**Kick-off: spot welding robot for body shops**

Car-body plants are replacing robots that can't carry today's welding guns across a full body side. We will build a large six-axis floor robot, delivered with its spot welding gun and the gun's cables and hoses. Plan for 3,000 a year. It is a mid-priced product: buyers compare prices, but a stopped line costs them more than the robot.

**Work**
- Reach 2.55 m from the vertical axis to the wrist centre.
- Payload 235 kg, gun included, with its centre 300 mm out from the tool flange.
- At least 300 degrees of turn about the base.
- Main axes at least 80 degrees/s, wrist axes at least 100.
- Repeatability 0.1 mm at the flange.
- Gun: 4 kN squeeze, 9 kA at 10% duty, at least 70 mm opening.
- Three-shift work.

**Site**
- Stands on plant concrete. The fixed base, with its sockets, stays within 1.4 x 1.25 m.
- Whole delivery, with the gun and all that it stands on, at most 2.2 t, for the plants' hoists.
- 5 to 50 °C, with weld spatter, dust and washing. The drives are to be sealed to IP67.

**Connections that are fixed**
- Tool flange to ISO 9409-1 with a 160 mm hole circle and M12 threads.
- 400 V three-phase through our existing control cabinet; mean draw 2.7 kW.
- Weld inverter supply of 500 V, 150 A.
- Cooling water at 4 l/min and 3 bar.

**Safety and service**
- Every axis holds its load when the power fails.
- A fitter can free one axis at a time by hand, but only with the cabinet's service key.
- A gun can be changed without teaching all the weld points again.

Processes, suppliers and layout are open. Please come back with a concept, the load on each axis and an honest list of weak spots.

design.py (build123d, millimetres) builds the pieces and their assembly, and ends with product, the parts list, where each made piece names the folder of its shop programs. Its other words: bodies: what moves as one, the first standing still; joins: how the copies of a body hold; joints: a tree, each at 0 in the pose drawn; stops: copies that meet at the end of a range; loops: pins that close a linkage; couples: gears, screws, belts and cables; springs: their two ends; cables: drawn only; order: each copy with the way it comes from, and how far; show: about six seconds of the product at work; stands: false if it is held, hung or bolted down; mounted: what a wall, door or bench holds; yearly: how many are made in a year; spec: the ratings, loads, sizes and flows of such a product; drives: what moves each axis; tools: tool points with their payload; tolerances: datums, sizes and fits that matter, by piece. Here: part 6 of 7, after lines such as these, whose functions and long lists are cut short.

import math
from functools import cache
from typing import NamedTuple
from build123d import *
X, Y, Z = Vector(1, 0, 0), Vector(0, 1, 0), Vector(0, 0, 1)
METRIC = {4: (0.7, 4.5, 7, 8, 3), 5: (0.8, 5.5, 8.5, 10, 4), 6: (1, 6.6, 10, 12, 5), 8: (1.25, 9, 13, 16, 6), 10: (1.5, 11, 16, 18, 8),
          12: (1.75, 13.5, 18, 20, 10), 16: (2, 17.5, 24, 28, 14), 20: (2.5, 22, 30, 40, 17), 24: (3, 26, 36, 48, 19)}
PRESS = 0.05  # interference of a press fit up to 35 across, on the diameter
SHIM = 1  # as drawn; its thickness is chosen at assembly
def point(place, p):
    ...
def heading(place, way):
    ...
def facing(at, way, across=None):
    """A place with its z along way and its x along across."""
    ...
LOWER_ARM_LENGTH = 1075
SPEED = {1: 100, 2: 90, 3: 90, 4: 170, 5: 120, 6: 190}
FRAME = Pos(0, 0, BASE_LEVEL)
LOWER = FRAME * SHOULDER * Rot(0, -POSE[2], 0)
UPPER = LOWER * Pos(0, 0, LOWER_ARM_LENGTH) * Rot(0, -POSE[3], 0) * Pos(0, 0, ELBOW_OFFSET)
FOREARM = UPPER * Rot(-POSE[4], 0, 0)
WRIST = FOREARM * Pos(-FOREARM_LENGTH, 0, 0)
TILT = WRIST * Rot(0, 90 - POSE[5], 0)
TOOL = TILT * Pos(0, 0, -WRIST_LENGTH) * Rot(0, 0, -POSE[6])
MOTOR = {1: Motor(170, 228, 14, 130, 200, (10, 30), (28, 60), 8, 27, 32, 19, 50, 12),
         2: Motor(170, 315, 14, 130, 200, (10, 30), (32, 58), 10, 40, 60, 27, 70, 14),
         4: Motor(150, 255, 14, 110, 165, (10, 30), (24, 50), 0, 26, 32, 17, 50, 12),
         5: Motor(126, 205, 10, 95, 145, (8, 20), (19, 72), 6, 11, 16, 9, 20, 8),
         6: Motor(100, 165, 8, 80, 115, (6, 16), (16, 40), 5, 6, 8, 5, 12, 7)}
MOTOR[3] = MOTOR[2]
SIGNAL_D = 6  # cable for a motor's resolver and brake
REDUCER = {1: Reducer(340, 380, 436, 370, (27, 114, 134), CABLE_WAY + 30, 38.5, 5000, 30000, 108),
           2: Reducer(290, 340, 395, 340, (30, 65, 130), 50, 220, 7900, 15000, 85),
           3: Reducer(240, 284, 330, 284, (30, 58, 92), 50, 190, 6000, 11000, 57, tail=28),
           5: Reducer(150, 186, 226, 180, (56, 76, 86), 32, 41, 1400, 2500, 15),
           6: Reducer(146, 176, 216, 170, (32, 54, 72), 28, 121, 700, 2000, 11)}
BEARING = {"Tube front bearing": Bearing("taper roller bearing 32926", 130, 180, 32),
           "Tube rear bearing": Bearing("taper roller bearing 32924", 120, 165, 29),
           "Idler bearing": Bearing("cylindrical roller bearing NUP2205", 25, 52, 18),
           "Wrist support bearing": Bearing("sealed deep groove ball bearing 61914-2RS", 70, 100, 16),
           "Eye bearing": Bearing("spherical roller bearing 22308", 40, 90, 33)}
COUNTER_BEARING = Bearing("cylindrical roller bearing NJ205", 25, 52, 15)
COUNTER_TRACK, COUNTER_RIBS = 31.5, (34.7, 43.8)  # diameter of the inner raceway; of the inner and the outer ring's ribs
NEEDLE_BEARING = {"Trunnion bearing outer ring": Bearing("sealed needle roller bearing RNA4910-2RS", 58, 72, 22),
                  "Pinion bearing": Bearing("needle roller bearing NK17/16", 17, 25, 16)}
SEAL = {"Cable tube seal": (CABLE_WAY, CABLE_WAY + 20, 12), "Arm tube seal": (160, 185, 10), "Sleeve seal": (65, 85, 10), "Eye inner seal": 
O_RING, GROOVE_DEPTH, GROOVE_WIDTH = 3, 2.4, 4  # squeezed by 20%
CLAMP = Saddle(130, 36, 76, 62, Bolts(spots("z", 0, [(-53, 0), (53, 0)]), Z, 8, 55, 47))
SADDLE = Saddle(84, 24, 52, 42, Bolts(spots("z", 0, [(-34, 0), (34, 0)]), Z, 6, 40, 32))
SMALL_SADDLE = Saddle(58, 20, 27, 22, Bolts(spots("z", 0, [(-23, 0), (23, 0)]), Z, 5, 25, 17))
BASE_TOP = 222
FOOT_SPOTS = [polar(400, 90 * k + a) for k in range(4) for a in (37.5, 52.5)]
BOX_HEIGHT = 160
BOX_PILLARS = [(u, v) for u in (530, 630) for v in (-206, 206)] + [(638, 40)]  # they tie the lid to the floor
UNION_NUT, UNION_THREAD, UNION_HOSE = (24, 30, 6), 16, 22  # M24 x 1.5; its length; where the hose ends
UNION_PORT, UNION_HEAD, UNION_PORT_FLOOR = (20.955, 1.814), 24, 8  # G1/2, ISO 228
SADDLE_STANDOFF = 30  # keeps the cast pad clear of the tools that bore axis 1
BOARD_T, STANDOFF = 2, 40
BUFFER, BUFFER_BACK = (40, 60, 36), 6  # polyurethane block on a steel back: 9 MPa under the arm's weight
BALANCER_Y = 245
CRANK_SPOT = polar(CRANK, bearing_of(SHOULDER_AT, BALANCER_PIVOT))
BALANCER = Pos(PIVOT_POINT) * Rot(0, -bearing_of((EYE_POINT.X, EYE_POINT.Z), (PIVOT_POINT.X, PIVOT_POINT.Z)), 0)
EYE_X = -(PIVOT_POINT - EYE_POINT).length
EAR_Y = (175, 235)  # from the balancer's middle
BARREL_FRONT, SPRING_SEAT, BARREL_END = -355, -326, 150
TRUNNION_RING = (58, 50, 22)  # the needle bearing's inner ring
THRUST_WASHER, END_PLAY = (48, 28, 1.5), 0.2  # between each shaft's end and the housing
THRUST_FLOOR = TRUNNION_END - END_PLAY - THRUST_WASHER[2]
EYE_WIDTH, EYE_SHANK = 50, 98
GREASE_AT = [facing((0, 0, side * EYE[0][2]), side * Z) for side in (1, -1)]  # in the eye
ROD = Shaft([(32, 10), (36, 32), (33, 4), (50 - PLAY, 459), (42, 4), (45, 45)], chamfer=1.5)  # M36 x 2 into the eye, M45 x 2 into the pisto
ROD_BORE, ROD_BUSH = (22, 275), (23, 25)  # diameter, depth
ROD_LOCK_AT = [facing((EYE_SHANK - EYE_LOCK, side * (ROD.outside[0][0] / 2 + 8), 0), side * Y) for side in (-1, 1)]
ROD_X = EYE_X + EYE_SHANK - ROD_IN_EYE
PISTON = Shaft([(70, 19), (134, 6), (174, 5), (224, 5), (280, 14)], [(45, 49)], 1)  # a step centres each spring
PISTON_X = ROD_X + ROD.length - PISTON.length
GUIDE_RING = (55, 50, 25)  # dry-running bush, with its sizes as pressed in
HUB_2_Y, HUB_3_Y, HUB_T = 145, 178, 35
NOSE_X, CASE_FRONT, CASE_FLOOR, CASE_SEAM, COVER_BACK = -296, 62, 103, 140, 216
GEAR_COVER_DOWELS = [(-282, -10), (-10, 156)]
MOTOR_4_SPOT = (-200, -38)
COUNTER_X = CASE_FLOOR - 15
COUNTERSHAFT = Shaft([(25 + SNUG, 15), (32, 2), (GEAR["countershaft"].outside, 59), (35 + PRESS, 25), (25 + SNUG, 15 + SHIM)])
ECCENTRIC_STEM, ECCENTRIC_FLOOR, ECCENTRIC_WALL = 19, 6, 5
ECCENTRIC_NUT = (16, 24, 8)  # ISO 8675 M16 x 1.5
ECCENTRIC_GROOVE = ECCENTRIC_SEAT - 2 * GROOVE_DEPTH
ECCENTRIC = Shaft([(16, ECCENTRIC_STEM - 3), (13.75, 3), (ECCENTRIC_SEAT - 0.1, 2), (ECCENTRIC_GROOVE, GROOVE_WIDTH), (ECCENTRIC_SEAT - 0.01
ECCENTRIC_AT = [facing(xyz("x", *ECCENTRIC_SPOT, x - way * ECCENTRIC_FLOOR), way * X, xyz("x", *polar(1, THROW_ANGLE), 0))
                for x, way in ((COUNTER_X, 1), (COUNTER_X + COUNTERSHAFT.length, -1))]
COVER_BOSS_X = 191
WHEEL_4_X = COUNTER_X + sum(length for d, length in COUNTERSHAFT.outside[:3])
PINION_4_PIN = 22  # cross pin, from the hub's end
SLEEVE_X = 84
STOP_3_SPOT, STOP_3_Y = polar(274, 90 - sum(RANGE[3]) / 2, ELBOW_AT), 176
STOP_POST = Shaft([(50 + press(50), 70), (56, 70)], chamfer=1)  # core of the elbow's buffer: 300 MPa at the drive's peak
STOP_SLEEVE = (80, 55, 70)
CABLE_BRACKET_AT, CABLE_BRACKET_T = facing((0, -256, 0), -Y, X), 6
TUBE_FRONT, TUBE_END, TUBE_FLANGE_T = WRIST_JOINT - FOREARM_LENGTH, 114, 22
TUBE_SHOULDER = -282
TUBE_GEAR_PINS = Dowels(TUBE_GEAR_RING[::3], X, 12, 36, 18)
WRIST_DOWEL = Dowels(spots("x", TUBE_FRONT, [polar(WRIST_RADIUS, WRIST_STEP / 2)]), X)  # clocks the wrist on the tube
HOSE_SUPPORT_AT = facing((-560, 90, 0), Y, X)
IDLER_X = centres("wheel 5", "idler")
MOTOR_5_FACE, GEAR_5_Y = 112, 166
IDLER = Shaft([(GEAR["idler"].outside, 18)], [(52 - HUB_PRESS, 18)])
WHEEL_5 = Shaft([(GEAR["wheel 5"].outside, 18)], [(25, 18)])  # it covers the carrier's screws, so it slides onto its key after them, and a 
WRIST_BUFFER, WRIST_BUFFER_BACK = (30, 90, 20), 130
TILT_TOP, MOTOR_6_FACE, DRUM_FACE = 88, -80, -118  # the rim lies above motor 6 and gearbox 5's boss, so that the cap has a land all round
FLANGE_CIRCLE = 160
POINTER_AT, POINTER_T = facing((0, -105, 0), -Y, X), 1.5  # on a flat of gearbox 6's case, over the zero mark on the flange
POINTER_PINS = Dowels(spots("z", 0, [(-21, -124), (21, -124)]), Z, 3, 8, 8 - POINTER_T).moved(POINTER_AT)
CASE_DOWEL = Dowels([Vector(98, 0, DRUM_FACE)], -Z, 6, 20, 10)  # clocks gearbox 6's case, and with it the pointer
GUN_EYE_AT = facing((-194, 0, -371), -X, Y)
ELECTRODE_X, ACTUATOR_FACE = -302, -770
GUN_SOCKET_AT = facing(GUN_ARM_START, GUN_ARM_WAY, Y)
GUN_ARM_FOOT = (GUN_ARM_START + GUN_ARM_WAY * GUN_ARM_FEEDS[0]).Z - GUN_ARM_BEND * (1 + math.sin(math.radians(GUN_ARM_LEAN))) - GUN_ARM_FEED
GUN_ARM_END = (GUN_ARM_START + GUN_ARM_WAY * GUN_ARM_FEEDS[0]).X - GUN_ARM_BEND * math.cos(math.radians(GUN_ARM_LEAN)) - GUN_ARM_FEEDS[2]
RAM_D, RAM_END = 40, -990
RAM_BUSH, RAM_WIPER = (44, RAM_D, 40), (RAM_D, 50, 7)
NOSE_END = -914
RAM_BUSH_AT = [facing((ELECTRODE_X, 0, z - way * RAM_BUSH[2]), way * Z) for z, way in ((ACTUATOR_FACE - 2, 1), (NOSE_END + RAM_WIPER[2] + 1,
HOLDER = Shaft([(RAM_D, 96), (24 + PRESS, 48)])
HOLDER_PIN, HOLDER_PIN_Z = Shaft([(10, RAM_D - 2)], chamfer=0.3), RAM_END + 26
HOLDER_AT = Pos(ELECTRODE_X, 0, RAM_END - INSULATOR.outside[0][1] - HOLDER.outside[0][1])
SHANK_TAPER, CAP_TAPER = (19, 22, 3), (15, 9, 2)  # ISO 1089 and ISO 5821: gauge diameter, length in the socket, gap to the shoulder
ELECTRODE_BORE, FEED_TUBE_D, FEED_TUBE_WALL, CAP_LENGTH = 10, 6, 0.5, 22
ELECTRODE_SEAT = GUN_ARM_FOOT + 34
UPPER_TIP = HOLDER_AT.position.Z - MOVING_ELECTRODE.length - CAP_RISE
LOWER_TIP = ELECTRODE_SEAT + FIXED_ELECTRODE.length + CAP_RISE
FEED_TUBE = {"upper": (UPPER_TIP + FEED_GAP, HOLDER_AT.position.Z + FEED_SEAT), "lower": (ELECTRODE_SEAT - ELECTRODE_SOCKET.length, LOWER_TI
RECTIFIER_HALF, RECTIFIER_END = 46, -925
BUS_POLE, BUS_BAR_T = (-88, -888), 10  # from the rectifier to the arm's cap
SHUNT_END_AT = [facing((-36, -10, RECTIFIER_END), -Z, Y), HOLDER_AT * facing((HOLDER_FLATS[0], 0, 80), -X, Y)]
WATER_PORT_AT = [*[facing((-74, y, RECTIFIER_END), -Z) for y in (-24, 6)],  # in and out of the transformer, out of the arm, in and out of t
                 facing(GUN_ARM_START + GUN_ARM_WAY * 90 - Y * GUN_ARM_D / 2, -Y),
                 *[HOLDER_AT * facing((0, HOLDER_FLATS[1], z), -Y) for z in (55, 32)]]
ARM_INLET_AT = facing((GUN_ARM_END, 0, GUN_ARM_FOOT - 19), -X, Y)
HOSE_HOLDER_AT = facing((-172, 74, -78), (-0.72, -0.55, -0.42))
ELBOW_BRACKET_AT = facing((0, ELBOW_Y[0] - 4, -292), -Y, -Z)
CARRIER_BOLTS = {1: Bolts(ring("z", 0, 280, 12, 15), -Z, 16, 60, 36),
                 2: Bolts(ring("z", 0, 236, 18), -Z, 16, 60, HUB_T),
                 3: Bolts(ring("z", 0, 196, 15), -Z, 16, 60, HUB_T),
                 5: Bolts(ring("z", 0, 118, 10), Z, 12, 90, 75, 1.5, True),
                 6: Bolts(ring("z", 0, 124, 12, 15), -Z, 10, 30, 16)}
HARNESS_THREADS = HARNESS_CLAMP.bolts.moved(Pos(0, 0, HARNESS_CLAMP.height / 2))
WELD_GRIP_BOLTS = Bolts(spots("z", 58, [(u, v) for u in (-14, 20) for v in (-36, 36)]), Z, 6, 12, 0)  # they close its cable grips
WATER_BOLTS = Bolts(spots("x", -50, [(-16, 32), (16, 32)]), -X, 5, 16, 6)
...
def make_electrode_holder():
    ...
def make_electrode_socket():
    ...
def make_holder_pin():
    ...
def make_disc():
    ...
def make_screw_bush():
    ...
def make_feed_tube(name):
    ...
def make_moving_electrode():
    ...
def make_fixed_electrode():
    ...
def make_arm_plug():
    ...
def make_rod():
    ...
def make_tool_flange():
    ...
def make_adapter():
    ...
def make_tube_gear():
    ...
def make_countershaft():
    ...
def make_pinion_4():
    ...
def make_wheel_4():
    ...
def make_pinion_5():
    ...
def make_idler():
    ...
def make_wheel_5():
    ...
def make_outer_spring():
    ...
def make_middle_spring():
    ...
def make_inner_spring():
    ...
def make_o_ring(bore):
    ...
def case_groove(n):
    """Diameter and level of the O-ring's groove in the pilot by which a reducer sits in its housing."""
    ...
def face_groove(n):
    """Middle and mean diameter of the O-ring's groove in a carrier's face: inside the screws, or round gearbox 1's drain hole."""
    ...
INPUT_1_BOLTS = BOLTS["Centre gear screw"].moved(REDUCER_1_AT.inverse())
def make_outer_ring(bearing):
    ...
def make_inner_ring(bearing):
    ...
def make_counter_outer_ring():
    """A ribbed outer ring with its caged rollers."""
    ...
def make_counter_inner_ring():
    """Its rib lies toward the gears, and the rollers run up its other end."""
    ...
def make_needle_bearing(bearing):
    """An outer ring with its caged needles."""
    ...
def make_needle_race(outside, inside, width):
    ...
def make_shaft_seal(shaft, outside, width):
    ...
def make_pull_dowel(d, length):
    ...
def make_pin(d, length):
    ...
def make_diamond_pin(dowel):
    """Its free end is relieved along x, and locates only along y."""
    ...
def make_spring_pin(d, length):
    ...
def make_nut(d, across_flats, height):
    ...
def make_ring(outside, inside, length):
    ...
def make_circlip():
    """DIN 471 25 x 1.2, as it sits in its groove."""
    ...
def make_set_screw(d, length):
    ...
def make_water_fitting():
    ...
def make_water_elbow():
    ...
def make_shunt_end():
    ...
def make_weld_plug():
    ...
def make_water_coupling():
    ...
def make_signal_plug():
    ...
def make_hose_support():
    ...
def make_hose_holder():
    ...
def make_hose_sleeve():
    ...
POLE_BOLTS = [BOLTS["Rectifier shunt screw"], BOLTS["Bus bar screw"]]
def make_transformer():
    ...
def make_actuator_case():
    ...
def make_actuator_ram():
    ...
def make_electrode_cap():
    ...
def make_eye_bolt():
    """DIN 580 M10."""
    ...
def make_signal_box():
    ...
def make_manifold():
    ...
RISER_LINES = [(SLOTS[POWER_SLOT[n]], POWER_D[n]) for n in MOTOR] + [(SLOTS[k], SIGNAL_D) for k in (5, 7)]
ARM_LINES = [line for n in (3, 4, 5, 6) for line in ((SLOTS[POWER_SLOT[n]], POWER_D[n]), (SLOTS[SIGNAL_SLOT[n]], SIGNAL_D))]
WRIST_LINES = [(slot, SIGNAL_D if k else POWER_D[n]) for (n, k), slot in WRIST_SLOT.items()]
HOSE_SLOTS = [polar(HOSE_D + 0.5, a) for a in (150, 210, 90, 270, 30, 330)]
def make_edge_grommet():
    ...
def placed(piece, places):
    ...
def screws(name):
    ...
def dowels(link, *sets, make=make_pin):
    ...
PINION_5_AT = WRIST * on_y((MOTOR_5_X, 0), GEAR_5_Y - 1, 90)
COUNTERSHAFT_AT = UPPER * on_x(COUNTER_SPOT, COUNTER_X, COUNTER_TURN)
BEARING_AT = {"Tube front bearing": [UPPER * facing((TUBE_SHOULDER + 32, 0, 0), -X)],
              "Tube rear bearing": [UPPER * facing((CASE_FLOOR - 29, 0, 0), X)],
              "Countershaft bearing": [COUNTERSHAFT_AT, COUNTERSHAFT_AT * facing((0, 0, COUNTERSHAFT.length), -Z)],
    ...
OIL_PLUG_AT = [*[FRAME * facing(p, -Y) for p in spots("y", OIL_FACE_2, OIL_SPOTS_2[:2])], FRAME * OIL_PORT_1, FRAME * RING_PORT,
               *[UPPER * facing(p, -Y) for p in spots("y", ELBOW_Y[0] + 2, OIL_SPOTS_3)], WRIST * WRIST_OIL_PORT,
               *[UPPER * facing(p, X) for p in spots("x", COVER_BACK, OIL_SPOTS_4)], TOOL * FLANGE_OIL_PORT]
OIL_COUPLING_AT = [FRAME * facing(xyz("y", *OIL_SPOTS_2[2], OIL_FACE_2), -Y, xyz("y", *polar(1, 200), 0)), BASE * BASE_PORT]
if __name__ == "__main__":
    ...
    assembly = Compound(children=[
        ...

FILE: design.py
        BALANCER * on_x((0, 0), BARREL_FRONT + 2) * make_ring(GUIDE_RING[0] + PRESS, *GUIDE_RING[1:]),  # Guide ring-1
        BALANCER * on_x((0, 0), SPRING_SEAT) * make_outer_spring(),  # Outer spring-1
        BALANCER * on_x((0, 0), SPRING_SEAT) * make_middle_spring(),  # Middle spring-1
        BALANCER * on_x((0, 0), SPRING_SEAT) * make_inner_spring(),  # Inner spring-1
        BALANCER * on_x((0, 0), PISTON_X) * make_piston(),  # Piston-1
        BALANCER * on_x((0, 0), ROD_X) * make_rod(),  # Piston rod-1
        BALANCER * on_x((0, 0), ROD_X + ROD.length - ROD_BUSH[1]) * make_ring(ROD_BUSH[0] + PRESS, 20, ROD_BUSH[1]),  # Rod bush-1
        BALANCER * Pos(EYE_X, 0, 0) * make_rod_eye(),  # Rod eye-1
        BALANCER * on_y((EYE_X, 0), -17, way=-1) * make_shaft_seal(*SEAL["Eye inner seal"]),  # Eye inner seal-1
        BALANCER * on_y((EYE_X, 0), 17) * make_shaft_seal(*SEAL["Eye outer seal"]),  # Eye outer seal-1
        *placed(make_set_screw(6, 8), [BALANCER * Pos(EYE_X, 0, 0) * place for place in GREASE_AT]),  # Grease screw
        *placed(make_set_screw(8, 8), [BALANCER * Pos(EYE_X, 0, 0) * place for place in ROD_LOCK_AT]),  # Rod lock screw
        LOWER * EYE_PIN_AT * make_eye_pin(),  # Eye pin-1
        *placed(make_eye_spacer(), [LOWER * on_y(CRANK_SPOT, BALANCER_Y + side * 16.5, way=side) for side in SIDES.values()]),  # Eye spacer
        *placed(make_trunnion_shaft(), [FRAME * place for place in TRUNNION_SHAFT_AT]),  # Trunnion shaft
        *placed(make_ring(*THRUST_WASHER), [BALANCER * on_y((0, 0), side * THRUST_FLOOR, way=side) for side in SIDES.values()]),  # Thrust washer
        *placed(make_ear_cap(), [BALANCER * on_y((0, 0), side * (EAR_Y[1] - 5), way=side) for side in SIDES.values()]),  # Ear cap
        UPPER * make_arm_housing(),  # Arm housing-1
        UPPER * on_y(STOP_3_SPOT, STOP_3_Y - STOP_POST.outside[0][1]) * make_stop_post(),  # Elbow stop post-1
        UPPER * on_y(STOP_3_SPOT, STOP_3_Y) * make_ring(*STOP_SLEEVE),  # Elbow stop buffer-1
        UPPER * ELBOW_BRACKET_AT * make_elbow_bracket(),  # Elbow bracket-1
        UPPER * WELD_PLUG_AT * make_weld_plug(),  # Weld connector-1
        UPPER * SIGNAL_PLUG_AT * make_signal_plug(),  # Signal connector-1
        UPPER * make_gear_cover(),  # Gear cover-1
        *placed(make_pin(10, 24), [UPPER * on_x(spot, CASE_SEAM - 14) for spot in GEAR_COVER_DOWELS]),  # Cover dowel
        UPPER * make_cable_guide(),  # Cable guide-1
        UPPER * CABLE_BRACKET_AT * make_cable_bracket(),  # Cable bracket-1
        *placed(make_eccentric(), [UPPER * place * Pos(0, 0, -ECCENTRIC_STEM) for place in ECCENTRIC_AT]),  # Eccentric ring
        *placed(make_o_ring(ECCENTRIC_GROOVE), [UPPER * place * Pos(0, 0, ECCENTRIC_FLOOR - GROOVE_WIDTH / 2) for place in ECCENTRIC_AT]),  # Eccentric O-ring
        *placed(make_nut(*ECCENTRIC_NUT), [UPPER * place * facing((0, 0, -ECCENTRIC_WALL), -Z) for place in ECCENTRIC_AT]),  # Eccentric lock nut
        UPPER * on_x(MOTOR_4_SPOT, COVER_BOSS_X) * make_needle_bearing(NEEDLE_BEARING["Pinion bearing"]),  # Pinion bearing-1
        UPPER * PINION_4_AT * make_pinion_4(),  # Axis 4 pinion-1
        UPPER * PINION_4_AT * facing((-20, 0, PINION_4_PIN), X) * make_pin(6, 40),  # Pinion cross pin-1
        COUNTERSHAFT_AT * make_countershaft(),  # Countershaft-1
        COUNTERSHAFT_AT * key(*COUNTER_KEY),  # Countershaft key-1
        COUNTERSHAFT_AT * Pos(0, 0, WHEEL_4_X - COUNTER_X) * make_wheel_4(),  # Axis 4 wheel-1
        COUNTERSHAFT_AT * Pos(0, 0, COUNTERSHAFT.length - COUNTERSHAFT.outside[-1][1]) * make_ring(35, 25.1, SHIM),  # Countershaft shim-1
        FOREARM * on_x((0, 0), CASE_FLOOR) * make_ring(150, 120.2, SHIM),  # Tube shim-1
        FOREARM * TUBE_GEAR_AT * make_tube_gear(),  # Tube gear-1
        *dowels(FOREARM, TUBE_GEAR_PINS, make=make_spring_pin),  # Tube gear spring pin
        FOREARM * make_arm_tube(),  # Arm tube-1
        FOREARM * on_x((0, 0), SLEEVE_X) * make_sleeve(),  # Cable sleeve-1
        UPPER * facing((TUBE_SHOULDER - 3, 0, 0), -X) * make_shaft_seal(*SEAL["Arm tube seal"]),  # Arm tube seal-1
        UPPER * facing((COVER_BACK - 10, 0, 0), X) * make_shaft_seal(*SEAL["Sleeve seal"]),  # Sleeve seal-1
        FOREARM * make_duct(),  # Cable duct-1
        FOREARM * make_edge_grommet(),  # Edge grommet-1
        FOREARM * HOSE_SUPPORT_AT * make_hose_support(),  # Hose support-1
        FOREARM * on_x((0, 0), TUBE_FRONT - 7) * make_pilot_ring(),  # Pilot ring-1
        *placed(make_diamond_pin(WRIST_DOWEL), [FOREARM * facing(p, X, (0, p.Y, p.Z)) for p in WRIST_DOWEL.points]),  # Wrist dowel
        WRIST * make_wrist_housing(),  # Wrist housing-1
        WRIST * make_side_cover(),  # Wrist side cover-1
        WRIST * make_wrist_gear_cover(),  # Wrist gear cover-1
        PINION_5_AT * make_pinion_5(),  # Axis 5 pinion-1
        WRIST * on_y((IDLER_X, 0), GEAR_5_Y - 53) * make_idler_axle(),  # Idler axle-1
        WRIST * on_y((IDLER_X, 0), GEAR_5_Y) * make_idler(),  # Idler gear-1
        WRIST * on_y((IDLER_X, 0), GEAR_5_Y + IDLER.length + 0.05) * make_circlip(),  # Idler circlip-1
        WRIST * on_y((0, 0), GEAR_5_Y) * make_wheel_5(),  # Axis 5 wheel-1
        WRIST * on_y((0, 0), GEAR_5_Y + WHEEL_5.length + 0.05) * make_circlip(),  # Wheel circlip-1
        TILT * make_tilt_housing(),  # Tilt housing-1
        TILT * Pos(0, 0, TILT_TOP) * make_tilt_gasket(),  # Tilt cap gasket-1
        TILT * make_tilt_cap(),  # Tilt cap-1
        TILT * on_y((0, 0), -76, way=-1) * make_trunnion(),  # Wrist trunnion-1
        TILT * POINTER_AT * make_pointer(),  # Zero pointer-1
        *dowels(TILT, POINTER_PINS),  # Pointer pin
        *dowels(TILT, CASE_DOWEL),  # Gearbox 6 dowel
        TOOL * make_tool_flange(),  # Tool flange-1
        *placed(make_outer_ring(BEARING["Tube front bearing"]), BEARING_AT["Tube front bearing"]),  # Tube front bearing outer ring
        *placed(make_inner_ring(BEARING["Tube front bearing"]), BEARING_AT["Tube front bearing"]),  # Tube front bearing inner ring
        *placed(make_outer_ring(BEARING["Tube rear bearing"]), BEARING_AT["Tube rear bearing"]),  # Tube rear bearing outer ring
        *placed(make_inner_ring(BEARING["Tube rear bearing"]), BEARING_AT["Tube rear bearing"]),  # Tube rear bearing inner ring
        *placed(make_counter_outer_ring(), BEARING_AT["Countershaft bearing"]),  # Countershaft bearing outer ring
        *placed(make_counter_inner_ring(), BEARING_AT["Countershaft bearing"]),  # Countershaft bearing inner ring
        *placed(make_outer_ring(BEARING["Idler bearing"]), BEARING_AT["Idler bearing"]),  # Idler bearing outer ring
        *placed(make_inner_ring(BEARING["Idler bearing"]), BEARING_AT["Idler bearing"]),  # Idler bearing inner ring
        *placed(make_outer_ring(BEARING["Wrist support bearing"]), BEARING_AT["Wrist support bearing"]),  # Wrist support bearing outer ring
        *placed(make_inner_ring(BEARING["Wrist support bearing"]), BEARING_AT["Wrist support bearing"]),  # Wrist support bearing inner ring
        *placed(make_outer_ring(BEARING["Eye bearing"]), BEARING_AT["Eye bearing"]),  # Eye bearing outer ring
        *placed(make_inner_ring(BEARING["Eye bearing"]), BEARING_AT["Eye bearing"]),  # Eye bearing inner ring
        *placed(make_needle_bearing(NEEDLE_BEARING["Trunnion bearing outer ring"]), BEARING_AT["Trunnion bearing"]),  # Trunnion bearing outer ring
        *placed(make_needle_race(*TRUNNION_RING), BEARING_AT["Trunnion bearing"]),  # Trunnion bearing inner ring
        TOOL * ADAPTER_AT * make_adapter(),  # Gun adapter-1
        TOOL * Pos(FLANGE_CIRCLE / 2, 0, -14) * make_pin(12, 24),  # Adapter dowel-1
        TOOL * DISC_AT * make_disc(),  # Insulating disc-1
        *placed(make_screw_bush(), [TOOL * Pos(p) for p in BOLTS["Yoke screw"].heads]),  # Screw bush
        TOOL * make_yoke(),  # Gun yoke-1
        *dowels(TOOL, *GUN_DOWELS.values(), make=make_pull_dowel),  # Gun dowel
        *placed(make_gun_leg(), [TOOL * place for place in GUN_LEG_AT]),  # Gun hanger
        *placed(make_gun_plate(), [TOOL * place for place in GUN_PLATE_AT]),  # Gun plate
        TOOL * make_gun_body(),  # Gun body-1
        TOOL * GUN_EYE_AT * make_eye_bolt(),  # Gun lifting eye-1
        TOOL * make_gun_arm(),  # Gun arm-1
        TOOL * GUN_SOCKET_AT * make_arm_cap(),  # Gun arm cap-1
        TOOL * facing((ELECTRODE_X, 0, ELECTRODE_SEAT), -Z, X) * make_electrode_socket(),  # Electrode socket-1
        *placed(make_arm_plug(), [TOOL * on_x((0, GUN_ARM_FOOT), GUN_ARM_END), TOOL * GUN_SOCKET_AT]),  # Gun arm plug
        TOOL * make_transformer(),  # Weld transformer-1
        TOOL * make_actuator_case(),  # Gun actuator case-1
        TOOL * make_actuator_ram(),  # Gun actuator ram-1
        *placed(make_ring(RAM_BUSH[0] + PRESS, *RAM_BUSH[1:]), [TOOL * place for place in RAM_BUSH_AT]),  # Ram bush
        TOOL * facing((ELECTRODE_X, 0, NOSE_END + RAM_WIPER[2]), -Z) * make_shaft_seal(RAM_D - 1, *RAM_WIPER[1:]),  # Ram wiper-1
        TOOL * HOLDER_AT * Pos(0, 0, HOLDER.outside[0][1]) * make_insulator(),  # Insulating bush-1
        TOOL * HOLDER_AT * make_electrode_holder(),  # Electrode holder-1
        TOOL * on_x((0, HOLDER_PIN_Z), ELECTRODE_X - HOLDER_PIN.length / 2) * make_holder_pin(),  # Holder pin-1
        TOOL * Pos(ELECTRODE_X, 0, FEED_TUBE["upper"][0]) * make_feed_tube("upper"),  # Upper feed tube-1
        TOOL * Pos(ELECTRODE_X, 0, FEED_TUBE["lower"][0]) * make_feed_tube("lower"),  # Lower feed tube-1
        TOOL * HOLDER_AT * facing((0, 0, SHANK_TAPER[1]), -Z) * make_moving_electrode(),  # Moving electrode-1
        TOOL * Pos(ELECTRODE_X, 0, ELECTRODE_SEAT - SHANK_TAPER[1]) * make_fixed_electrode(),  # Fixed electrode-1
        *placed(make_electrode_cap(), [TOOL * facing((ELECTRODE_X, 0, tip - way * CAP_LENGTH), way * Z) for tip, way in ((UPPER_TIP, -1), (LOWER_TIP, 1))]),  # Electrode cap
        TOOL * facing((0, RECTIFIER_HALF + BUS_BAR_T, 0), -Y, X) * make_bus_bar(),  # Bus bar-1
        *placed(make_shunt_end(), [TOOL * place for place in SHUNT_END_AT]),  # Shunt end
        *placed(make_water_fitting(), [TOOL * place for place in WATER_PORT_AT]),  # Water fitting
        TOOL * ARM_INLET_AT * make_water_elbow(),  # Water elbow-1
        TOOL * make_signal_box(),  # Gun signal box-1
        TOOL * make_manifold(),  # Water manifold-1
        TOOL * make_hose_holder(),  # Hose holder-1
        TOOL * HOSE_HOLDER_AT * make_hose_sleeve(),  # Hose sleeve-1
        UPPER * make_water_coupling(),  # Water coupling-1
        *screws("Floor plate screw"),  # Floor plate screw
        *screws("Foot screw"),  # Foot screw
        *screws("Box left screw"),  # Box left screw
        *screws("Box right screw"),  # Box right screw
        *screws("Connector plate screw"),  # Connector plate screw
        *screws("Socket screw"),  # Socket screw
        *screws("Weld socket screw"),  # Weld socket screw
        *screws("Power socket screw"),  # Power socket screw
        *screws("Earth screw"),  # Earth screw
        *screws("Box lid screw"),  # Box lid screw
        *screws("Box floor screw"),  # Box floor screw
        *screws("Pillar top screw"),  # Pillar top screw
        *screws("Pillar foot screw"),  # Pillar foot screw
        *screws("Partition screw"),  # Partition screw
        *screws("Base clamp screw"),  # Base clamp screw
        *screws("Base saddle screw"),  # Base saddle screw
        *screws("Frame saddle screw"),  # Frame saddle screw
        *screws("Elbow saddle screw"),  # Elbow saddle screw
        *screws("Cable bracket screw"),  # Cable bracket screw
        *screws("Bracket saddle screw"),  # Bracket saddle screw
        *screws("Duct saddle screw"),  # Duct saddle screw
        *screws("Wrist saddle screw"),  # Wrist saddle screw
        *screws("Rear buffer screw"),  # Rear buffer screw
        *screws("Front buffer screw"),  # Front buffer screw
        *screws("Upper buffer screw"),  # Upper buffer screw
        *screws("Lower buffer screw"),  # Lower buffer screw
        *screws("Trunnion left screw"),  # Trunnion left screw
        *screws("Trunnion right screw"),  # Trunnion right screw
        *screws("Eye pin screw"),  # Eye pin screw
        *screws("Motor 1 lid screw"),  # Motor 1 lid screw
        *screws("Motor 2 lid screw"),  # Motor 2 lid screw
        *screws("Motor 3 lid screw"),  # Motor 3 lid screw
        *screws("Motor 4 lid screw"),  # Motor 4 lid screw
        *screws("Motor 5 lid screw"),  # Motor 5 lid screw
        *screws("Motor 6 lid screw"),  # Motor 6 lid screw
        *screws("Gearbox 1 case screw"),  # Gearbox 1 case screw
        *screws("Gearbox 2 case screw"),  # Gearbox 2 case screw
        *screws("Gearbox 3 case screw"),  # Gearbox 3 case screw
        *screws("Gearbox 5 case screw"),  # Gearbox 5 case screw
        *screws("Gearbox 6 case screw"),  # Gearbox 6 case screw
        *screws("Gearbox 1 carrier screw"),  # Gearbox 1 carrier screw
        *screws("Gearbox 2 carrier screw"),  # Gearbox 2 carrier screw
        *screws("Gearbox 3 carrier screw"),  # Gearbox 3 carrier screw
        *screws("Gearbox 5 carrier screw"),  # Gearbox 5 carrier screw
        *screws("Gearbox 6 carrier screw"),  # Gearbox 6 carrier screw
        *screws("Motor 1 screw"),  # Motor 1 screw
        *screws("Motor 2 screw"),  # Motor 2 screw
        *screws("Motor 4 screw"),  # Motor 4 screw
        *screws("Motor 5 screw"),  # Motor 5 screw
        *screws("Motor 6 screw"),  # Motor 6 screw
        *screws("Motor 3 screw"),  # Motor 3 screw
        *screws("Centre gear screw"),  # Centre gear screw
        *screws("Board screw"),  # Board screw
        *screws("Battery screw"),  # Battery screw
        *screws("Board cover screw"),  # Board cover screw
        *screws("Button guard screw"),  # Button guard screw
        *screws("Frame bracket screw"),  # Frame bracket screw
        *screws("Frame clamp screw"),  # Frame clamp screw
        *screws("Hose post screw"),  # Hose post screw
        *screws("Post clamp screw"),  # Post clamp screw
        *screws("Balancer cover screw"),  # Balancer cover screw
        *screws("Balancer lid screw"),  # Balancer lid screw
        *screws("Arm clamp screw"),  # Arm clamp screw
        *screws("Harness clamp screw"),  # Harness clamp screw
        *screws("Gear cover screw"),  # Gear cover screw
        *screws("Cable guide screw"),  # Cable guide screw
        *screws("Elbow bracket screw"),  # Elbow bracket screw
        *screws("Weld plug screw"),  # Weld plug screw
        *screws("Weld grip screw"),  # Weld grip screw
        *screws("Signal plug screw"),  # Signal plug screw
        *screws("Water coupling screw"),  # Water coupling screw
        *screws("Tube gear screw"),  # Tube gear screw
        *screws("Wrist screw"),  # Wrist screw
        *screws("Duct screw"),  # Duct screw
        *screws("Hose support screw"),  # Hose support screw
        *screws("Side cover screw"),  # Side cover screw
        *screws("Wrist gear cover screw"),  # Wrist gear cover screw
        *screws("Tilt cap screw"),  # Tilt cap screw
        *screws("Adapter screw"),  # Adapter screw
        *screws("Yoke screw"),  # Yoke screw
        *screws("Gun leg screw"),  # Gun leg screw
        *screws("Gun leg left screw"),  # Gun leg left screw
        *screws("Gun leg right screw"),  # Gun leg right screw
        *screws("Gun plate left screw"),  # Gun plate left screw
        *screws("Gun plate right screw"),  # Gun plate right screw
        *screws("Transformer left screw"),  # Transformer left screw
        *screws("Transformer right screw"),  # Transformer right screw
        *screws("Actuator screw"),  # Actuator screw
        *screws("Gun arm screw"),  # Gun arm screw
        *screws("Gun arm pole screw"),  # Gun arm pole screw
        *screws("Bus bar screw"),  # Bus bar screw
        *screws("Rectifier shunt screw"),  # Rectifier shunt screw
        *screws("Holder shunt screw"),  # Holder shunt screw
        *screws("Signal box screw"),  # Signal box screw
        *screws("Manifold screw"),  # Manifold screw
        *screws("Hose holder screw"),  # Hose holder screw
    ])


# ================================================================ product
ORANGE, RED, BLACK = "#f26a21 paint", "#e8491f paint", "black paint"
IRON, CAST_ALU, PLATE, GEAR_STEEL, SHAFT_STEEL = "ductile iron", "aluminium A356", "mild steel S235", "case-hardening steel 16MnCr5", "alloy steel 42CrMo4"
GALVANISED, BRACKET_STEEL, WROUGHT_ALU = "galvanised steel DX51D", "structural steel S355", "aluminium 6061-T6"
# The iron is EN-GJS-500-7, and 42CrMo4 is bought quenched and tempered.
MADE = [
    (IRON, ORANGE, ["Base", "Frame", "Lower arm", "Balancer housing", "Rod eye", "Arm housing", "Arm tube", "Wrist housing", "Tilt housing"]),
    (CAST_ALU, ORANGE, ["Gear cover", "Cable duct", "Wrist side cover", "Wrist gear cover", "Tilt cap"]),
    (CAST_ALU, RED, ["Gun yoke", "Gun body"]),
    (PLATE, BLACK, ["Bed plate", "Floor plate", "Foot spacer", "Button guard"]),
    (BRACKET_STEEL, BLACK, ["Hose post", "Elbow bracket"]),
    (BRACKET_STEEL, "#4a4a52 paint", ["Frame bracket"]),
    (PLATE, ORANGE, ["Board cover", "Balancer cover", "Balancer lid", "Ear cap", "Cable bracket"]),
    (SHAFT_STEEL, ORANGE, ["Stop pin"]),
    (SHAFT_STEEL, "chrome", ["Piston rod"]),
    (GALVANISED, "zinc steel", ["Box side", "Connector plate", "Box lid", "Box floor", "Box partition"]),
    ("stainless steel 304", "steel", ["Zero pointer", "Upper feed tube", "Lower feed tube"]),
    (GEAR_STEEL, "steel", ["Centre gear", "Axis 1 pinion", "Axis 4 pinion", "Axis 4 wheel", "Countershaft", "Tube gear", "Axis 5 pinion", "Idler gear", "Axis 5 wheel"]),
    (SHAFT_STEEL, "steel", ["Guide rod", "Eye pin", "Trunnion shaft", "Idler axle", "Wrist trunnion", "Tool flange", "Elbow stop post"]),
    ("steel C45", "steel", ["Cable tube", "Cable sleeve", "Piston", "Eye spacer", "Pilot ring", "Eccentric ring"]),
    ("acetal (POM)", "black plastic", ["Cable liner"]),
    ("spring steel", "steel", ["Outer spring", "Middle spring", "Inner spring"]),
    ("PC-ABS", "black plastic", ["Cable guide"]),
    ("FR4", "green plastic", ["Brake release board", "Measuring board"]),
    (WROUGHT_ALU, "#5c4c44 paint", ["Gun adapter"]),
    (WROUGHT_ALU, RED, ["Gun hanger"]),
    (WROUGHT_ALU, "aluminium", ["Gun plate"]),
    ("copper", "copper", ["Gun arm", "Gun arm plug", "Gun arm cap", "Electrode socket", "Moving electrode", "Fixed electrode", "Electrode holder", "Bus bar"]),
    ("phenolic laminate", "brown plastic", ["Insulating bush", "Insulating disc", "Screw bush", "Holder pin"]),
    ("foam", "black rubber", ["Board cover gasket", "Box gasket"]),
    ("silicone", "black rubber", ["Button membrane"]),
    ("rubber NBR", "black rubber", ["Tilt cap gasket"]),
]


def thread(male, d, pitch, start, end):
    return {"male": male, "d": d, "pitch": pitch, "from": start, "to": end}


def tapped_holes(bolts, depth):
    return [thread(False, bolts.d, METRIC[bolts.d][0], p, p - bolts.way * depth) for p in bolts.points]


def bought(name, material, finish, **more):
    return {"bought": name, "material": material, "finish": finish, **more}


def screw_entry(name, bolts):
    # The screws of the gearboxes, the tube gear and the wrist are class 12.9, the others 8.8.
    painted = name.startswith(("Motor", "Gearbox", "Balancer", "Wrist", "Side cover", "Gear cover", "Duct", "Tilt", "Board cover", "Eye pin", "Cable bracket", "Bracket saddle"))
    finish = ORANGE if painted else "blackened steel" if bolts.washer else "zinc steel"
    if not bolts.washer:
        return {"bought": f"ISO4762 M{bolts.d}x{bolts.length}", "finish": finish}
    kind = "12.9, with captive bonded seal" if bolts.sealing else "8.8, with captive washer"
    return bought(f"socket cap screw M{bolts.d} x {bolts.length}, {kind}", "steel", finish,
                  threads=[thread(True, bolts.d, METRIC[bolts.d][0], (0, 0, 0), (0, 0, bolts.washer - bolts.length))])


MOTOR_PARTS = {"stator": (0.585, ORANGE), "rotor": (0.25, "steel"), "brake": (0.12, "blackened steel"), "resolver": (0.009, "steel"), "lid": (0.036, ORANGE)}  # share of the mass
REDUCER_PARTS = {"case": (0.38, ORANGE), "carrier": (0.59, "steel"), "input": (0.03, "steel")}
PLUG_THREAD = [thread(True, 20, 1.5, (0, 0, 0), (0, 0, -14))]
GUN_ACTUATOR = "servo actuator for welding guns with roller screw, resolver and brake, 400 V 3 A, 4500 N, 110 stroke"
pieces = {name: {"folder": name.lower().replace(" ", "_"), "material": material, "finish": finish} for material, finish, names in MADE for name in names}
pieces["Piston rod"]["threads"] = [thread(True, 36, 2, (0, 0, 10), (0, 0, 42)), thread(True, 45, 2, (0, 0, ROD.length - 45), (0, 0, ROD.length))]
pieces["Piston"]["threads"] = [thread(False, 45, 2, (0, 0, 0), (0, 0, PISTON.length))]
pieces["Eccentric ring"]["threads"] = [thread(True, 16, 1.5, (0, 0, 0), (0, 0, ECCENTRIC.outside[0][1]))]
pieces["Rod eye"]["threads"] = [thread(False, 36, 2, (EYE_SHANK, 0, 0), (EYE_SHANK - 40, 0, 0))]
pieces |= {name: screw_entry(name, bolts) for name, bolts in BOLTS.items()}
pieces |= {f"Motor {n} {part}": bought(f"AC servo motor 400 V, {motor.torque} N m, 4000 rpm, with resolver and 24 V spring brake {motor.brake} N m",
                                       "aluminium" if part == "lid" else "steel", finish, grams=round(1000 * motor.kg * share))
           for n, motor in MOTOR.items() for part, (share, finish) in MOTOR_PARTS.items()}
pieces |= {f"Motor {n} plug": bought(f"keyed motor plug for winding, resolver and brake, 600 V {motor.amps} A", "PA6", "black plastic") for n, motor in MOTOR.items()}
pieces |= {f"Motor {n} gland": bought(f"slide-in rubber cable gland for cables of {motor.cable} and {SIGNAL_D}, nbr", "rubber", "#f0641e rubber") for n, motor in MOTOR.items()}
for n, motor in MOTOR.items():
    pieces[f"Motor {n} stator"]["threads"] = tapped_holes(motor.lid_bolts, 13)
pieces |= {f"Motor {n} O-ring": {"bought": f"ORING {motor.pilot - 2 * GROOVE_DEPTH:g}x{O_RING}"} for n, motor in MOTOR.items()}
pieces |= {f"Gearbox {n} {seat} O-ring": {"bought": f"ORING {bore:g}x{O_RING}"} for n in REDUCER for seat, bore in (("case", case_groove(n)[0]), ("face", face_groove(n)[1] - O_RING))}
pieces |= {f"Gearbox {n} {part}": bought(f"cycloidal reducer with {'taper roller ' * (n == 1)}main bearings and lip seal, ratio {reducer.ratio}, "
                                         f"{reducer.torque} N m at {SPEED[n] / 12:.0f} rpm, tilting moment {reducer.tilting} N m", "steel", finish, grams=round(1000 * reducer.kg * share))
           for n, reducer in REDUCER.items() for part, (share, finish) in REDUCER_PARTS.items()}
for n in (1, 2, 3, 6):
    pieces[f"Gearbox {n} carrier"]["threads"] = tapped_holes(CARRIER_BOLTS[n], CARRIER_BOLTS[n].tapped().thread)
pieces["Gearbox 1 input"]["threads"] = tapped_holes(INPUT_1_BOLTS, 14)
pieces |= {f"{name} {part} ring": bought(f"{b.name}, {b.bore} x {b.outside} x {b.width}", "steel", "steel") for name, b in BEARING.items() for part in ("outer", "inner")}
pieces |= {name: bought(f"{b.name}, {b.bore} x {b.outside} x {b.width}", "steel", "steel") for name, b in NEEDLE_BEARING.items()}
pieces |= {name: bought("rotary shaft seal {} x {} x {}, type A, nbr".format(*size), "rubber", "black rubber") for name, size in SEAL.items()}
pieces |= {
    "Wrist buffer": bought("polyurethane buffer block {} x {} x {}, 92 Shore A, on a steel plate".format(*WRIST_BUFFER), "TPU", "black rubber"),
    "Stop buffer": bought("polyurethane buffer block {} x {} x {}, 92 Shore A, on a steel plate".format(*BUFFER), "TPU", "black rubber"),
    "Elbow stop buffer": bought("polyurethane tube {} x {}, {} long".format(*STOP_SLEEVE), "TPU", "black rubber"),

    "Countershaft bearing outer ring": bought(f"outer ring with rollers of a {COUNTER_BEARING.name}, {COUNTER_TRACK} x {COUNTER_BEARING.outside} x {COUNTER_BEARING.width}", "steel", "steel"),
    "Countershaft bearing inner ring": bought(f"separable inner ring of a {COUNTER_BEARING.name}, {COUNTER_BEARING.bore} x {COUNTER_TRACK} x {COUNTER_BEARING.width}", "steel", "steel"),
    "Trunnion bearing inner ring": bought("inner ring for needle roller bearings, IR {1} x {0} x {2}".format(*TRUNNION_RING), "steel", "steel"),
    "Thrust washer": bought("composite thrust washer {1} x {0} x {2}".format(*THRUST_WASHER), "steel", "bronze"),
    "Guide ring": bought("wrapped composite bush {1} x {0} x {2}".format(*GUIDE_RING), "steel", "bronze"),
    "Ram bush": bought("wrapped composite bush {1} x {0} x {2}".format(*RAM_BUSH), "steel", "bronze"),
    "Ram wiper": bought("rod wiper seal {} x {} x {}, fkm".format(*RAM_WIPER), "rubber", "black rubber"),
    "Gun lifting eye": bought("eye bolt DIN 580 M10", "steel", "zinc steel", threads=[thread(True, 10, 1.5, (0, 0, 0), (0, 0, -17))]),
    "Cable entry seal": bought("slit rubber grommet plate 265 x 107 x 18 for 14 cables and hoses, nbr", "rubber", "black rubber"),
    "Edge grommet": bought("oval rubber grommet for an opening 108 x 40, nbr", "rubber", "black rubber"),
    "Cable grommet": bought("slit rubber grommet for 8 cables of 6, hole 44, 114 long", "rubber", "black rubber"),
    "Plug sealing ring": bought("flat sealing ring DIN 7603 20 x 24 x 1.5, copper, for M20", "copper", "copper"),
    "Box nut": {"bought": "CLINCH M6"},
    "Socket nut": {"bought": "CLINCH M4"},
    "Box pillar": bought(f"hexagon standoff M6 x {BOX_HEIGHT}, female at both ends", "steel", "zinc steel",
                         threads=[thread(False, 6, 1, (0, 0, 0), (0, 0, 14)), thread(False, 6, 1, (0, 0, BOX_HEIGHT), (0, 0, BOX_HEIGHT - 14))]),
    "Board cover nut": {"bought": "CLINCH M5"},
    "Grease screw": {"bought": "ISO4026 M6x8"},
    "Adapter dowel": {"bought": "ISO2338 12x24"},
    "Earth terminal": bought("bare ring terminal 16 mm2, M8", "copper", "tin"),
    "Rod bush": bought("wrapped composite bush 20 x 23 x 25", "steel", "bronze"),
    "Countershaft shim": bought("shim ring 25 x 35 x 1, steel, DIN 988", "steel", "steel"),
    "Tube shim": bought("shim ring 120 x 150 x 1, steel, DIN 988", "steel", "steel"),
    **{name: bought("shaft circlip DIN 471 25 x 1.2, groove 23.9 x 1.3", "spring steel", "blackened steel", flexible=True) for name in ("Idler circlip", "Wheel circlip")},
    "Shunt end": bought("pressed end of an air-cooled secondary cable 630 mm2, ISO 8205", "copper", "copper"),
    "Water fitting": bought("push-in water fitting M10x1 with sealing coat, for 10 mm tube, 10 bar", "brass", "brass", threads=[thread(True, 10, 1, (0, 0, 0), (0, 0, -10))]),
    "Water elbow": bought("push-in swivel elbow M10x1 with sealing coat, for 10 mm tube, 10 bar", "brass", "brass", threads=[thread(True, 10, 1, (0, 0, 0), (0, 0, -10))]),
    "Oil plug": bought("screw plug DIN908 M20x1.5, steel, hexagon socket 10", "steel", ORANGE, threads=PLUG_THREAD),
    "Oil drain coupling": bought("oil drain coupling M20x1.5 with dust cap", "steel", "#2c3f9e plastic", grams=120, threads=PLUG_THREAD),
    "Base connector": bought("keyed heavy-duty bulkhead connector, size 16B, modular insert, 400 V 16 A", "aluminium", "grey paint", grams=350),
    "Base power connector": bought("keyed heavy-duty bulkhead connector, size 32B, 690 V 70 A on 12 poles, and 6 smaller poles", "aluminium", "grey paint", grams=800),
    "Base weld connector": bought("keyed bulkhead weld power connector, 3 poles, 690 V 150 A", "PA6", "black plastic", grams=700),
    "Water union": bought("bulkhead union M24x1.5, G1/2 to 1/2 inch hose, with pressed ferrule, 10 bar", "brass", "brass",
                          threads=[thread(False, *UNION_PORT, (0, 0, UNION_HEAD), (0, 0, UNION_PORT_FLOOR)), thread(True, 24, 1.5, (0, 0, 0), (0, 0, -UNION_THREAD))]),
    "Water union nut": bought("bulkhead lock nut M24x1.5", "brass", "brass", threads=[thread(False, 24, 1.5, (0, 0, 0), (0, 0, UNION_NUT[2]))]),
    "Large socket nut": {"bought": "CLINCH M5"},
    "Standoff": bought(f"hexagon standoff M4 x {STANDOFF}, male and female", "brass", "brass",
                       threads=[thread(True, 4, 0.7, (0, 0, 0), (0, 0, -8)), thread(False, 4, 0.7, (0, 0, STANDOFF), (0, 0, STANDOFF - 10))]),
    "Saddle standoff": bought(f"hexagon standoff M6 x {SADDLE_STANDOFF}, male and female", "steel", "zinc steel",
                              threads=[thread(True, 6, 1, (0, 0, 0), (0, 0, -12)), thread(False, 6, 1, (0, 0, SADDLE_STANDOFF), (0, 0, SADDLE_STANDOFF - 10))]),
    "Backup battery": bought("backup battery pack 3.6 V 17 Ah for the turn counters, primary cell with fuse and plug", "ABS", "black plastic", grams=140),
    **{name + suffix: bought(f"{half} of a split {kind} clamp, bore {saddle.bore}", "PA6", finish) for suffix, half in (("", "cap"), (" base", "base"))
       for name, kind, saddle, finish in (("Hose clamp", "dress pack", CLAMP, "black plastic"), ("Harness saddle", "cable", SADDLE, "black plastic"),
                                          ("Wrist harness saddle", "cable", SMALL_SADDLE, ORANGE))},
    "Harness clamp": bought(f"cap of a split cable clamp block, bore {SADDLE.bore}, with M6 inserts", "PA6", "black plastic", threads=tapped_holes(HARNESS_THREADS, 18)),
    "Harness clamp base": bought(f"base of a split cable clamp block, bore {SADDLE.bore}", "PA6", "black plastic"),
    **{f"{name} grommet": bought(f"slit rubber grommet for {len(lines)} lines, for a clamp of bore {saddle.bore}, nbr", "rubber", "black rubber")
       for name, saddle, lines in (("Dress pack", CLAMP, HOSE_SLOTS), ("Base harness", SADDLE, RISER_LINES), ("Arm harness", SADDLE, ARM_LINES),
                                   ("Wrist harness", SMALL_SADDLE, WRIST_LINES), ("Tilt harness", SMALL_SADDLE, WRIST_LINES[2:]))},
    "Water coupling": bought("twin quick coupling for 1/2 inch water hoses, on its holder", "brass", "brass"),
    "Weld connector": bought("keyed weld power connector, 3 poles, 690 V 150 A", "PA6", "black plastic", grams=1100, threads=tapped_holes(WATER_BOLTS, 13) + tapped_holes(WELD_GRIP_BOLTS, 15)),
    "Signal connector": bought("keyed signal and servo connector with hood, 400 V 16 A", "aluminium", "aluminium", grams=450),
    "Hose support": bought("sliding support for corrugated conduit 70", "PA6", "black plastic"),
    "Hose holder": bought("tool-side holder for corrugated conduit 70", "aluminium", "#55565a paint"),
    "Hose sleeve": bought("end sleeve for corrugated conduit 70", "PA6", "#e6cf2a plastic"),
    "Cover dowel": {"bought": "ISO2338 10x24"},
    "Foot dowel": {"bought": f"ISO2338 {FOOT_DOWELS.d}x{FOOT_DOWELS.length}"},
    "Wrist dowel": bought(f"diamond locating pin {WRIST_DOWEL.d} x {WRIST_DOWEL.length}, hardened and ground", "steel", "steel"),
    "Gearbox 6 dowel": {"bought": f"ISO2338 {CASE_DOWEL.d}x{CASE_DOWEL.length}"},
    "Pointer pin": {"bought": f"ISO2338 {POINTER_PINS.d}x{POINTER_PINS.length}"},
    "Tube gear spring pin": bought(f"coiled spring pin ISO 8748 {TUBE_GEAR_PINS.d} x {TUBE_GEAR_PINS.length}, heavy duty", "spring steel", "blackened steel"),
    "Eccentric O-ring": {"bought": f"ORING {ECCENTRIC_GROOVE:g}x{O_RING}"},
    "Eccentric lock nut": bought("thin hexagon nut ISO 8675 M16x1.5", "steel", ORANGE, threads=[thread(False, 16, 1.5, (0, 0, 0), (0, 0, ECCENTRIC_NUT[2]))]),
    "Gun dowel": bought("pull dowel ISO 8735 10 x 24, hardened", "steel", "steel"),
    "Rod lock screw": {"bought": "ISO4026 M8x8"},
    "Pinion cross pin": {"bought": "ISO2338 6x40"},
    "Countershaft key": bought("parallel key DIN 6885 A 10 x 8 x 22", "steel", "steel"),
    "Weld transformer": bought("medium-frequency weld transformer with rectifier, 500 V 90 kVA, water cooled", "aluminium", "#b9bcc0 paint", grams=32000,
                               threads=[hole for name in SIDES for hole in tapped_holes(BOLTS[f"Transformer {name} screw"], 18)]
                               + [hole for bolts in POLE_BOLTS for hole in tapped_holes(bolts, 22)]
                               + [thread(False, 10, 1, place.position, point(place, (0, 0, -14))) for place in WATER_PORT_AT[:2]]),
    "Gun actuator case": bought(GUN_ACTUATOR, "aluminium", RED, grams=8000),
    "Gun actuator ram": bought(GUN_ACTUATOR, "steel", "chrome", grams=3000),
    "Electrode cap": bought("electrode cap ISO 5821, 20 x 22, CuCrZr", "copper", "copper"),
    "Gun signal box": bought("gun junction box with plug, 400 V 16 A", "PA6", "black plastic", grams=400),
    "Water manifold": bought("cooling water manifold, flow and return", "aluminium", "aluminium"),
}


def copies(name, count=1):
    return [f"{name}-{k + 1}" for k in range(len(BOLTS[name].points) if name in BOLTS else count)]


def each(*names):
    return [copy for name in names for copy in copies(name)]


def rings(name, k=1):
    return [f"{name} outer ring-{k}", f"{name} inner ring-{k}"]


def clamp_parts(cap):
    return [cap.replace("-", " base-"), GROMMET_IN[cap], cap]


GROMMET_IN = dict(zip(copies("Hose clamp", 5) + copies("Harness saddle", 2) + copies("Harness clamp", 2) + ["Harness saddle-3"] + copies("Wrist harness saddle", 3),
                      copies("Dress pack grommet", 5) + copies("Base harness grommet", 2) + copies("Arm harness grommet", 3) + copies("Wrist harness grommet", 2) + each("Tilt harness grommet")))
TUBE_GEAR_PIN_COPIES = copies("Tube gear spring pin", len(TUBE_GEAR_PINS.points))
DOWEL_JOINT = [name for name, pins in GUN_DOWELS.items() for p in pins.points]
DOWELS_OF = {name: [f"Gun dowel-{k + 1}" for k, joint in enumerate(DOWEL_JOINT) if joint == name] for name in GUN_DOWELS}
BOX_NUTS, SOCKET_NUTS = copies("Box nut", 6), copies("Socket nut", 8) + copies("Large socket nut", 8)
GUARD_NUTS = copies("Board cover nut", len(BUTTON_BOLTS.points))
BULKHEADS = copies("Base connector", 2) + each("Base power connector", "Base weld connector") + copies("Water union", 2)
bodies = {
    "base": each("Bed plate", "Floor plate", "Base", "Stop pin", "Cable tube", "Cable liner", "Connector plate", "Box lid", "Box floor", "Box partition", "Cable entry seal",
                 "Earth terminal", "Harness saddle")
    + copies("Foot spacer", len(FOOT_SPOTS)) + copies("Foot dowel", 2) + copies("Box side", 2) + copies("Box gasket", 2) + copies("Box pillar", len(BOX_PILLARS))
    + BULKHEADS + copies("Water union nut", 2) + BOX_NUTS + SOCKET_NUTS + ["Oil drain coupling-2", "Hose clamp-5"],
    "frame": each("Frame", "Cable tube seal", "Oil drain coupling", "Brake release board", "Measuring board", "Backup battery", "Board cover", "Button guard", "Frame bracket", "Hose post",
                  "Cable grommet", "Board cover gasket", "Button membrane") + ["Harness saddle-2"] + copies("Saddle standoff", 2) + GUARD_NUTS
    + copies("Oil plug", 4) + copies("Standoff", 8) + [c for name in ("Stop buffer", "Hose clamp", "Trunnion shaft", "Ear cap", "Trunnion bearing inner ring") for c in copies(name, 2)],
    "lower arm": each("Lower arm", "Eye pin", "Eye bearing inner ring") + copies("Eye spacer", 2) + copies("Harness clamp", 2) + ["Hose clamp-3", "Hose clamp-4"],
    "arm housing": each("Arm housing", "Elbow stop buffer", "Elbow bracket", "Weld connector", "Signal connector", "Gear cover", "Cable guide", "Arm tube seal", "Sleeve seal",
                        "Tube front bearing outer ring", "Tube rear bearing outer ring", "Elbow stop post", "Pinion bearing", "Cable bracket", "Wrist harness saddle")
    + [c for name in ("Cover dowel", "Countershaft bearing outer ring", "Eccentric ring", "Eccentric O-ring", "Eccentric lock nut") for c in copies(name, 2)]
    + ["Water coupling-1", "Harness saddle-3", "Oil plug-5", "Oil plug-6", "Oil plug-8", "Oil plug-9"],
    "forearm": each("Arm tube", "Tube gear", "Cable sleeve", "Cable duct", "Hose support", "Pilot ring", "Wrist housing", "Wrist side cover", "Wrist gear cover", "Idler axle", "Edge grommet",
                    "Tube front bearing inner ring", "Tube rear bearing inner ring", "Idler bearing inner ring", "Wrist support bearing outer ring", "Tube shim", "Idler circlip")
    + copies("Wrist buffer", 2) + TUBE_GEAR_PIN_COPIES + ["Wrist dowel-1", "Oil plug-7", "Wrist harness saddle-2", "Wrist harness saddle-3"],
    "tilt housing": each("Tilt housing", "Tilt cap", "Wrist trunnion", "Wrist support bearing inner ring", "Zero pointer", "Tilt cap gasket", "Gearbox 6 dowel") + copies("Pointer pin", 2),
    "tool": each("Tool flange", "Gun adapter", "Gun yoke", "Gun body", "Gun arm", "Bus bar", "Weld transformer", "Gun actuator case", "Fixed electrode", "Gun signal box", "Water manifold",
                 "Hose holder", "Hose sleeve", "Adapter dowel", "Shunt end", "Insulating disc", "Gun arm cap", "Electrode socket", "Lower feed tube", "Water elbow")
    + copies("Gun hanger", 2) + copies("Gun plate", 2) + copies("Gun arm plug", 2) + copies("Water fitting", 3) + copies("Screw bush", len(BUSH_SEATS))
    + copies("Gun dowel", len(DOWEL_JOINT)) + copies("Ram bush", 2) + ["Ram wiper-1", "Gun lifting eye-1", "Electrode cap-2", "Oil plug-10"],
    "gun ram": each("Gun actuator ram", "Insulating bush", "Electrode holder", "Holder pin", "Upper feed tube", "Moving electrode", "Electrode cap")
    + ["Shunt end-2", "Water fitting-4", "Water fitting-5"],
    "balancer": each("Balancer housing", "Balancer cover", "Balancer lid", "Guide rod", "Guide ring", "Outer spring", "Middle spring", "Inner spring")
    + copies("Trunnion bearing outer ring", 2) + copies("Thrust washer", 2),
    "balancer rod": each("Piston rod", "Piston", "Rod eye", "Rod bush", "Eye bearing outer ring", "Eye inner seal", "Eye outer seal") + copies("Grease screw", 2) + copies("Rod lock screw", 2),
    "centre gear": each("Centre gear", "Gearbox 1 input"),
    "countershaft": each("Countershaft", "Countershaft key", "Axis 4 wheel", "Countershaft shim") + copies("Countershaft bearing inner ring", 2),
    "idler": each("Idler gear", "Idler bearing outer ring"),
    "wheel 5": each("Axis 5 wheel", "Wheel circlip", "Gearbox 5 input"),
    **{f"rotor {n}": each(f"Motor {n} rotor", f"Axis {n} pinion" if n in (1, 4, 5) else f"Gearbox {n} input") for n in MOTOR},
}
bodies["rotor 4"] += each("Pinion cross pin")
for name, (place, body, bolts) in SCREWS.items():
    bodies[body] += copies(name)
for n in MOTOR:
    bodies[DRIVE_BODY[n]] += each(*[f"Motor {n} {part}" for part in ("stator", "brake", "resolver", "plug", "gland", "lid", "O-ring")])
for n in REDUCER:
    bodies[DRIVE_BODY[n]] += each(f"Gearbox {n} case", f"Gearbox {n} case O-ring")
    bodies[CARRIER_BODY[n]] += each(f"Gearbox {n} carrier", f"Gearbox {n} face O-ring")
PLUGS = copies("Oil plug", len(OIL_PLUG_AT)) + copies("Oil drain coupling", len(OIL_COUPLING_AT))
for members in bodies.values():
    members += [f"Plug sealing ring-{k + 1}" for k, plug in enumerate(PLUGS) if plug in members]
    members += [part for cap in GROMMET_IN if cap in members for part in clamp_parts(cap)[:2]]

PRESS_FITS = [
    ("Stop pin", "Base"), ("Cable tube", "Gearbox 1 carrier"), ("Cable tube seal", "Frame"), ("Axis 1 pinion", "Motor 1 rotor"),
    ("Cable liner", "Cable tube"), ("Cable entry seal", "Base"), ("Edge grommet", "Arm tube"), ("Elbow stop post", "Arm housing"), ("Pinion bearing", "Gear cover"),
    *[(f"Motor {n} plug", f"Motor {n} brake") for n in MOTOR],
    ("Tube gear", "Arm tube"), ("Wrist dowel", "Wrist housing"), ("Gearbox 6 dowel", "Tilt housing"), ("Ram wiper", "Gun body"),
    ("Guide ring", "Balancer housing"), ("Guide rod", "Balancer lid"), ("Eye bearing outer ring", "Rod eye"), ("Eye bearing inner ring", "Eye pin"), ("Eye pin", "Lower arm"),
    ("Rod bush", "Piston rod"), ("Eye inner seal", "Rod eye"), ("Eye outer seal", "Rod eye"), ("Elbow stop buffer", "Elbow stop post"), ("Tube front bearing inner ring", "Arm tube"),
    ("Tube rear bearing inner ring", "Arm tube"), ("Arm tube seal", "Arm housing"), ("Sleeve seal", "Gear cover"), ("Cable sleeve", "Arm tube"), ("Pilot ring", "Arm tube"),
    ("Axis 4 pinion", "Motor 4 rotor"), ("Pinion cross pin", "Axis 4 pinion"), ("Axis 4 wheel", "Countershaft"),
    ("Axis 5 pinion", "Motor 5 rotor"), ("Idler axle", "Wrist housing"), ("Idler bearing inner ring", "Idler axle"), ("Idler bearing outer ring", "Idler gear"),
    ("Wrist trunnion", "Tilt housing"), ("Wrist support bearing inner ring", "Wrist trunnion"), ("Cable grommet", "Frame"),
    ("Moving electrode", "Electrode holder"), ("Fixed electrode", "Electrode socket"), ("Upper feed tube", "Electrode holder"), ("Lower feed tube", "Electrode socket"),
    ("Insulating bush", "Gun actuator ram"), ("Electrode holder", "Insulating bush"), ("Holder pin", "Electrode holder"), ("Adapter dowel", "Gun adapter")]
PUSH_FITS = [("Tube front bearing outer ring", "Arm housing"), ("Tube rear bearing outer ring", "Arm housing"), ("Wrist support bearing outer ring", "Wrist housing")]
joins = [[f"{a}-1", f"{b}-1", "press"] for a, b in PRESS_FITS + PUSH_FITS] + [[plug, "Gun arm-1", "solder"] for plug in copies("Gun arm plug", 2) + each("Electrode socket")]
joins += [["Hose sleeve-1", "Hose holder-1", "snap"], ["Gun arm-1", "Gun arm cap-1", "clamp"], ["Zero pointer-1", "Gearbox 6 case-1", "glue"]]
DOWEL_SEATS = each("Gun adapter", "Gun yoke") + copies("Gun hanger", 2) + copies("Gun plate", 2) + each("Gun body", "Gun body", "Gun arm")
joins += [[pin, seat, "press"] for pins, seat in zip(DOWELS_OF.values(), DOWEL_SEATS) for pin in pins]
NUTS_IN = {"Box side-1": BOX_NUTS[:2], "Box side-2": BOX_NUTS[2:4], "Box partition-1": BOX_NUTS[4:], "Connector plate-1": SOCKET_NUTS, "Board cover-1": GUARD_NUTS}
joins += [[nut, sheet, "press"] for sheet, nuts in NUTS_IN.items() for nut in nuts]
joins += [[pin, seat, "press"] for pins, seats in ((TUBE_GEAR_PIN_COPIES, each("Arm tube", "Tube gear")), (copies("Pointer pin", 2), each("Gearbox 6 case"))) for pin in pins for seat in seats]
joins += [[grommet, cap, "clamp"] for cap, grommet in GROMMET_IN.items()]
for k, electrode in enumerate(each("Moving electrode", "Fixed electrode"), 1):
    joins += [[f"{a}-{k}", b, "press"] for a, b in (
        ("Foot dowel", "Floor plate-1"), ("Ear cap", "Frame-1"), ("Eye spacer", "Eye pin-1"), ("Ram bush", "Gun body-1"),
        ("Trunnion bearing inner ring", f"Trunnion shaft-{k}"), ("Trunnion bearing outer ring", "Balancer housing-1"),
        ("Cover dowel", "Arm housing-1"), ("Countershaft bearing inner ring", "Countershaft-1"), ("Countershaft bearing outer ring", f"Eccentric ring-{k}"), ("Electrode cap", electrode))]


def hinge(name, on, moves, link, at, axis, **more):
    return {"name": name, "type": "hinge", "on": on, "moves": moves, "at": point(link, at), "axis": heading(link, axis), **more}


# The ranges are the controller's limits. The stop pin and the buffers of axes 2, 3 and 5 lie just beyond them; axes 4 and 6 have no hard stop.
# Within the ranges the robot's program keeps the gun and its hose holder off the floor and the arm; each range is listed whole
AXES = {1: ("base", "frame", FRAME, (0, 0, BASE_TOP), Z), 2: ("frame", "lower arm", LOWER, (0, HUB_2_Y, 0), -Y),
        3: ("lower arm", "arm housing", LOWER, (0, HUB_3_Y, LOWER_ARM_LENGTH), -Y), 4: ("arm housing", "forearm", UPPER, (0, 0, 0), -X),
        5: ("forearm", "tilt housing", WRIST, (0, 0, 0), -Y), 6: ("tilt housing", "tool", TOOL, (0, 0, 0), -Z)}
GUN_OPENING = UPPER_TIP - LOWER_TIP
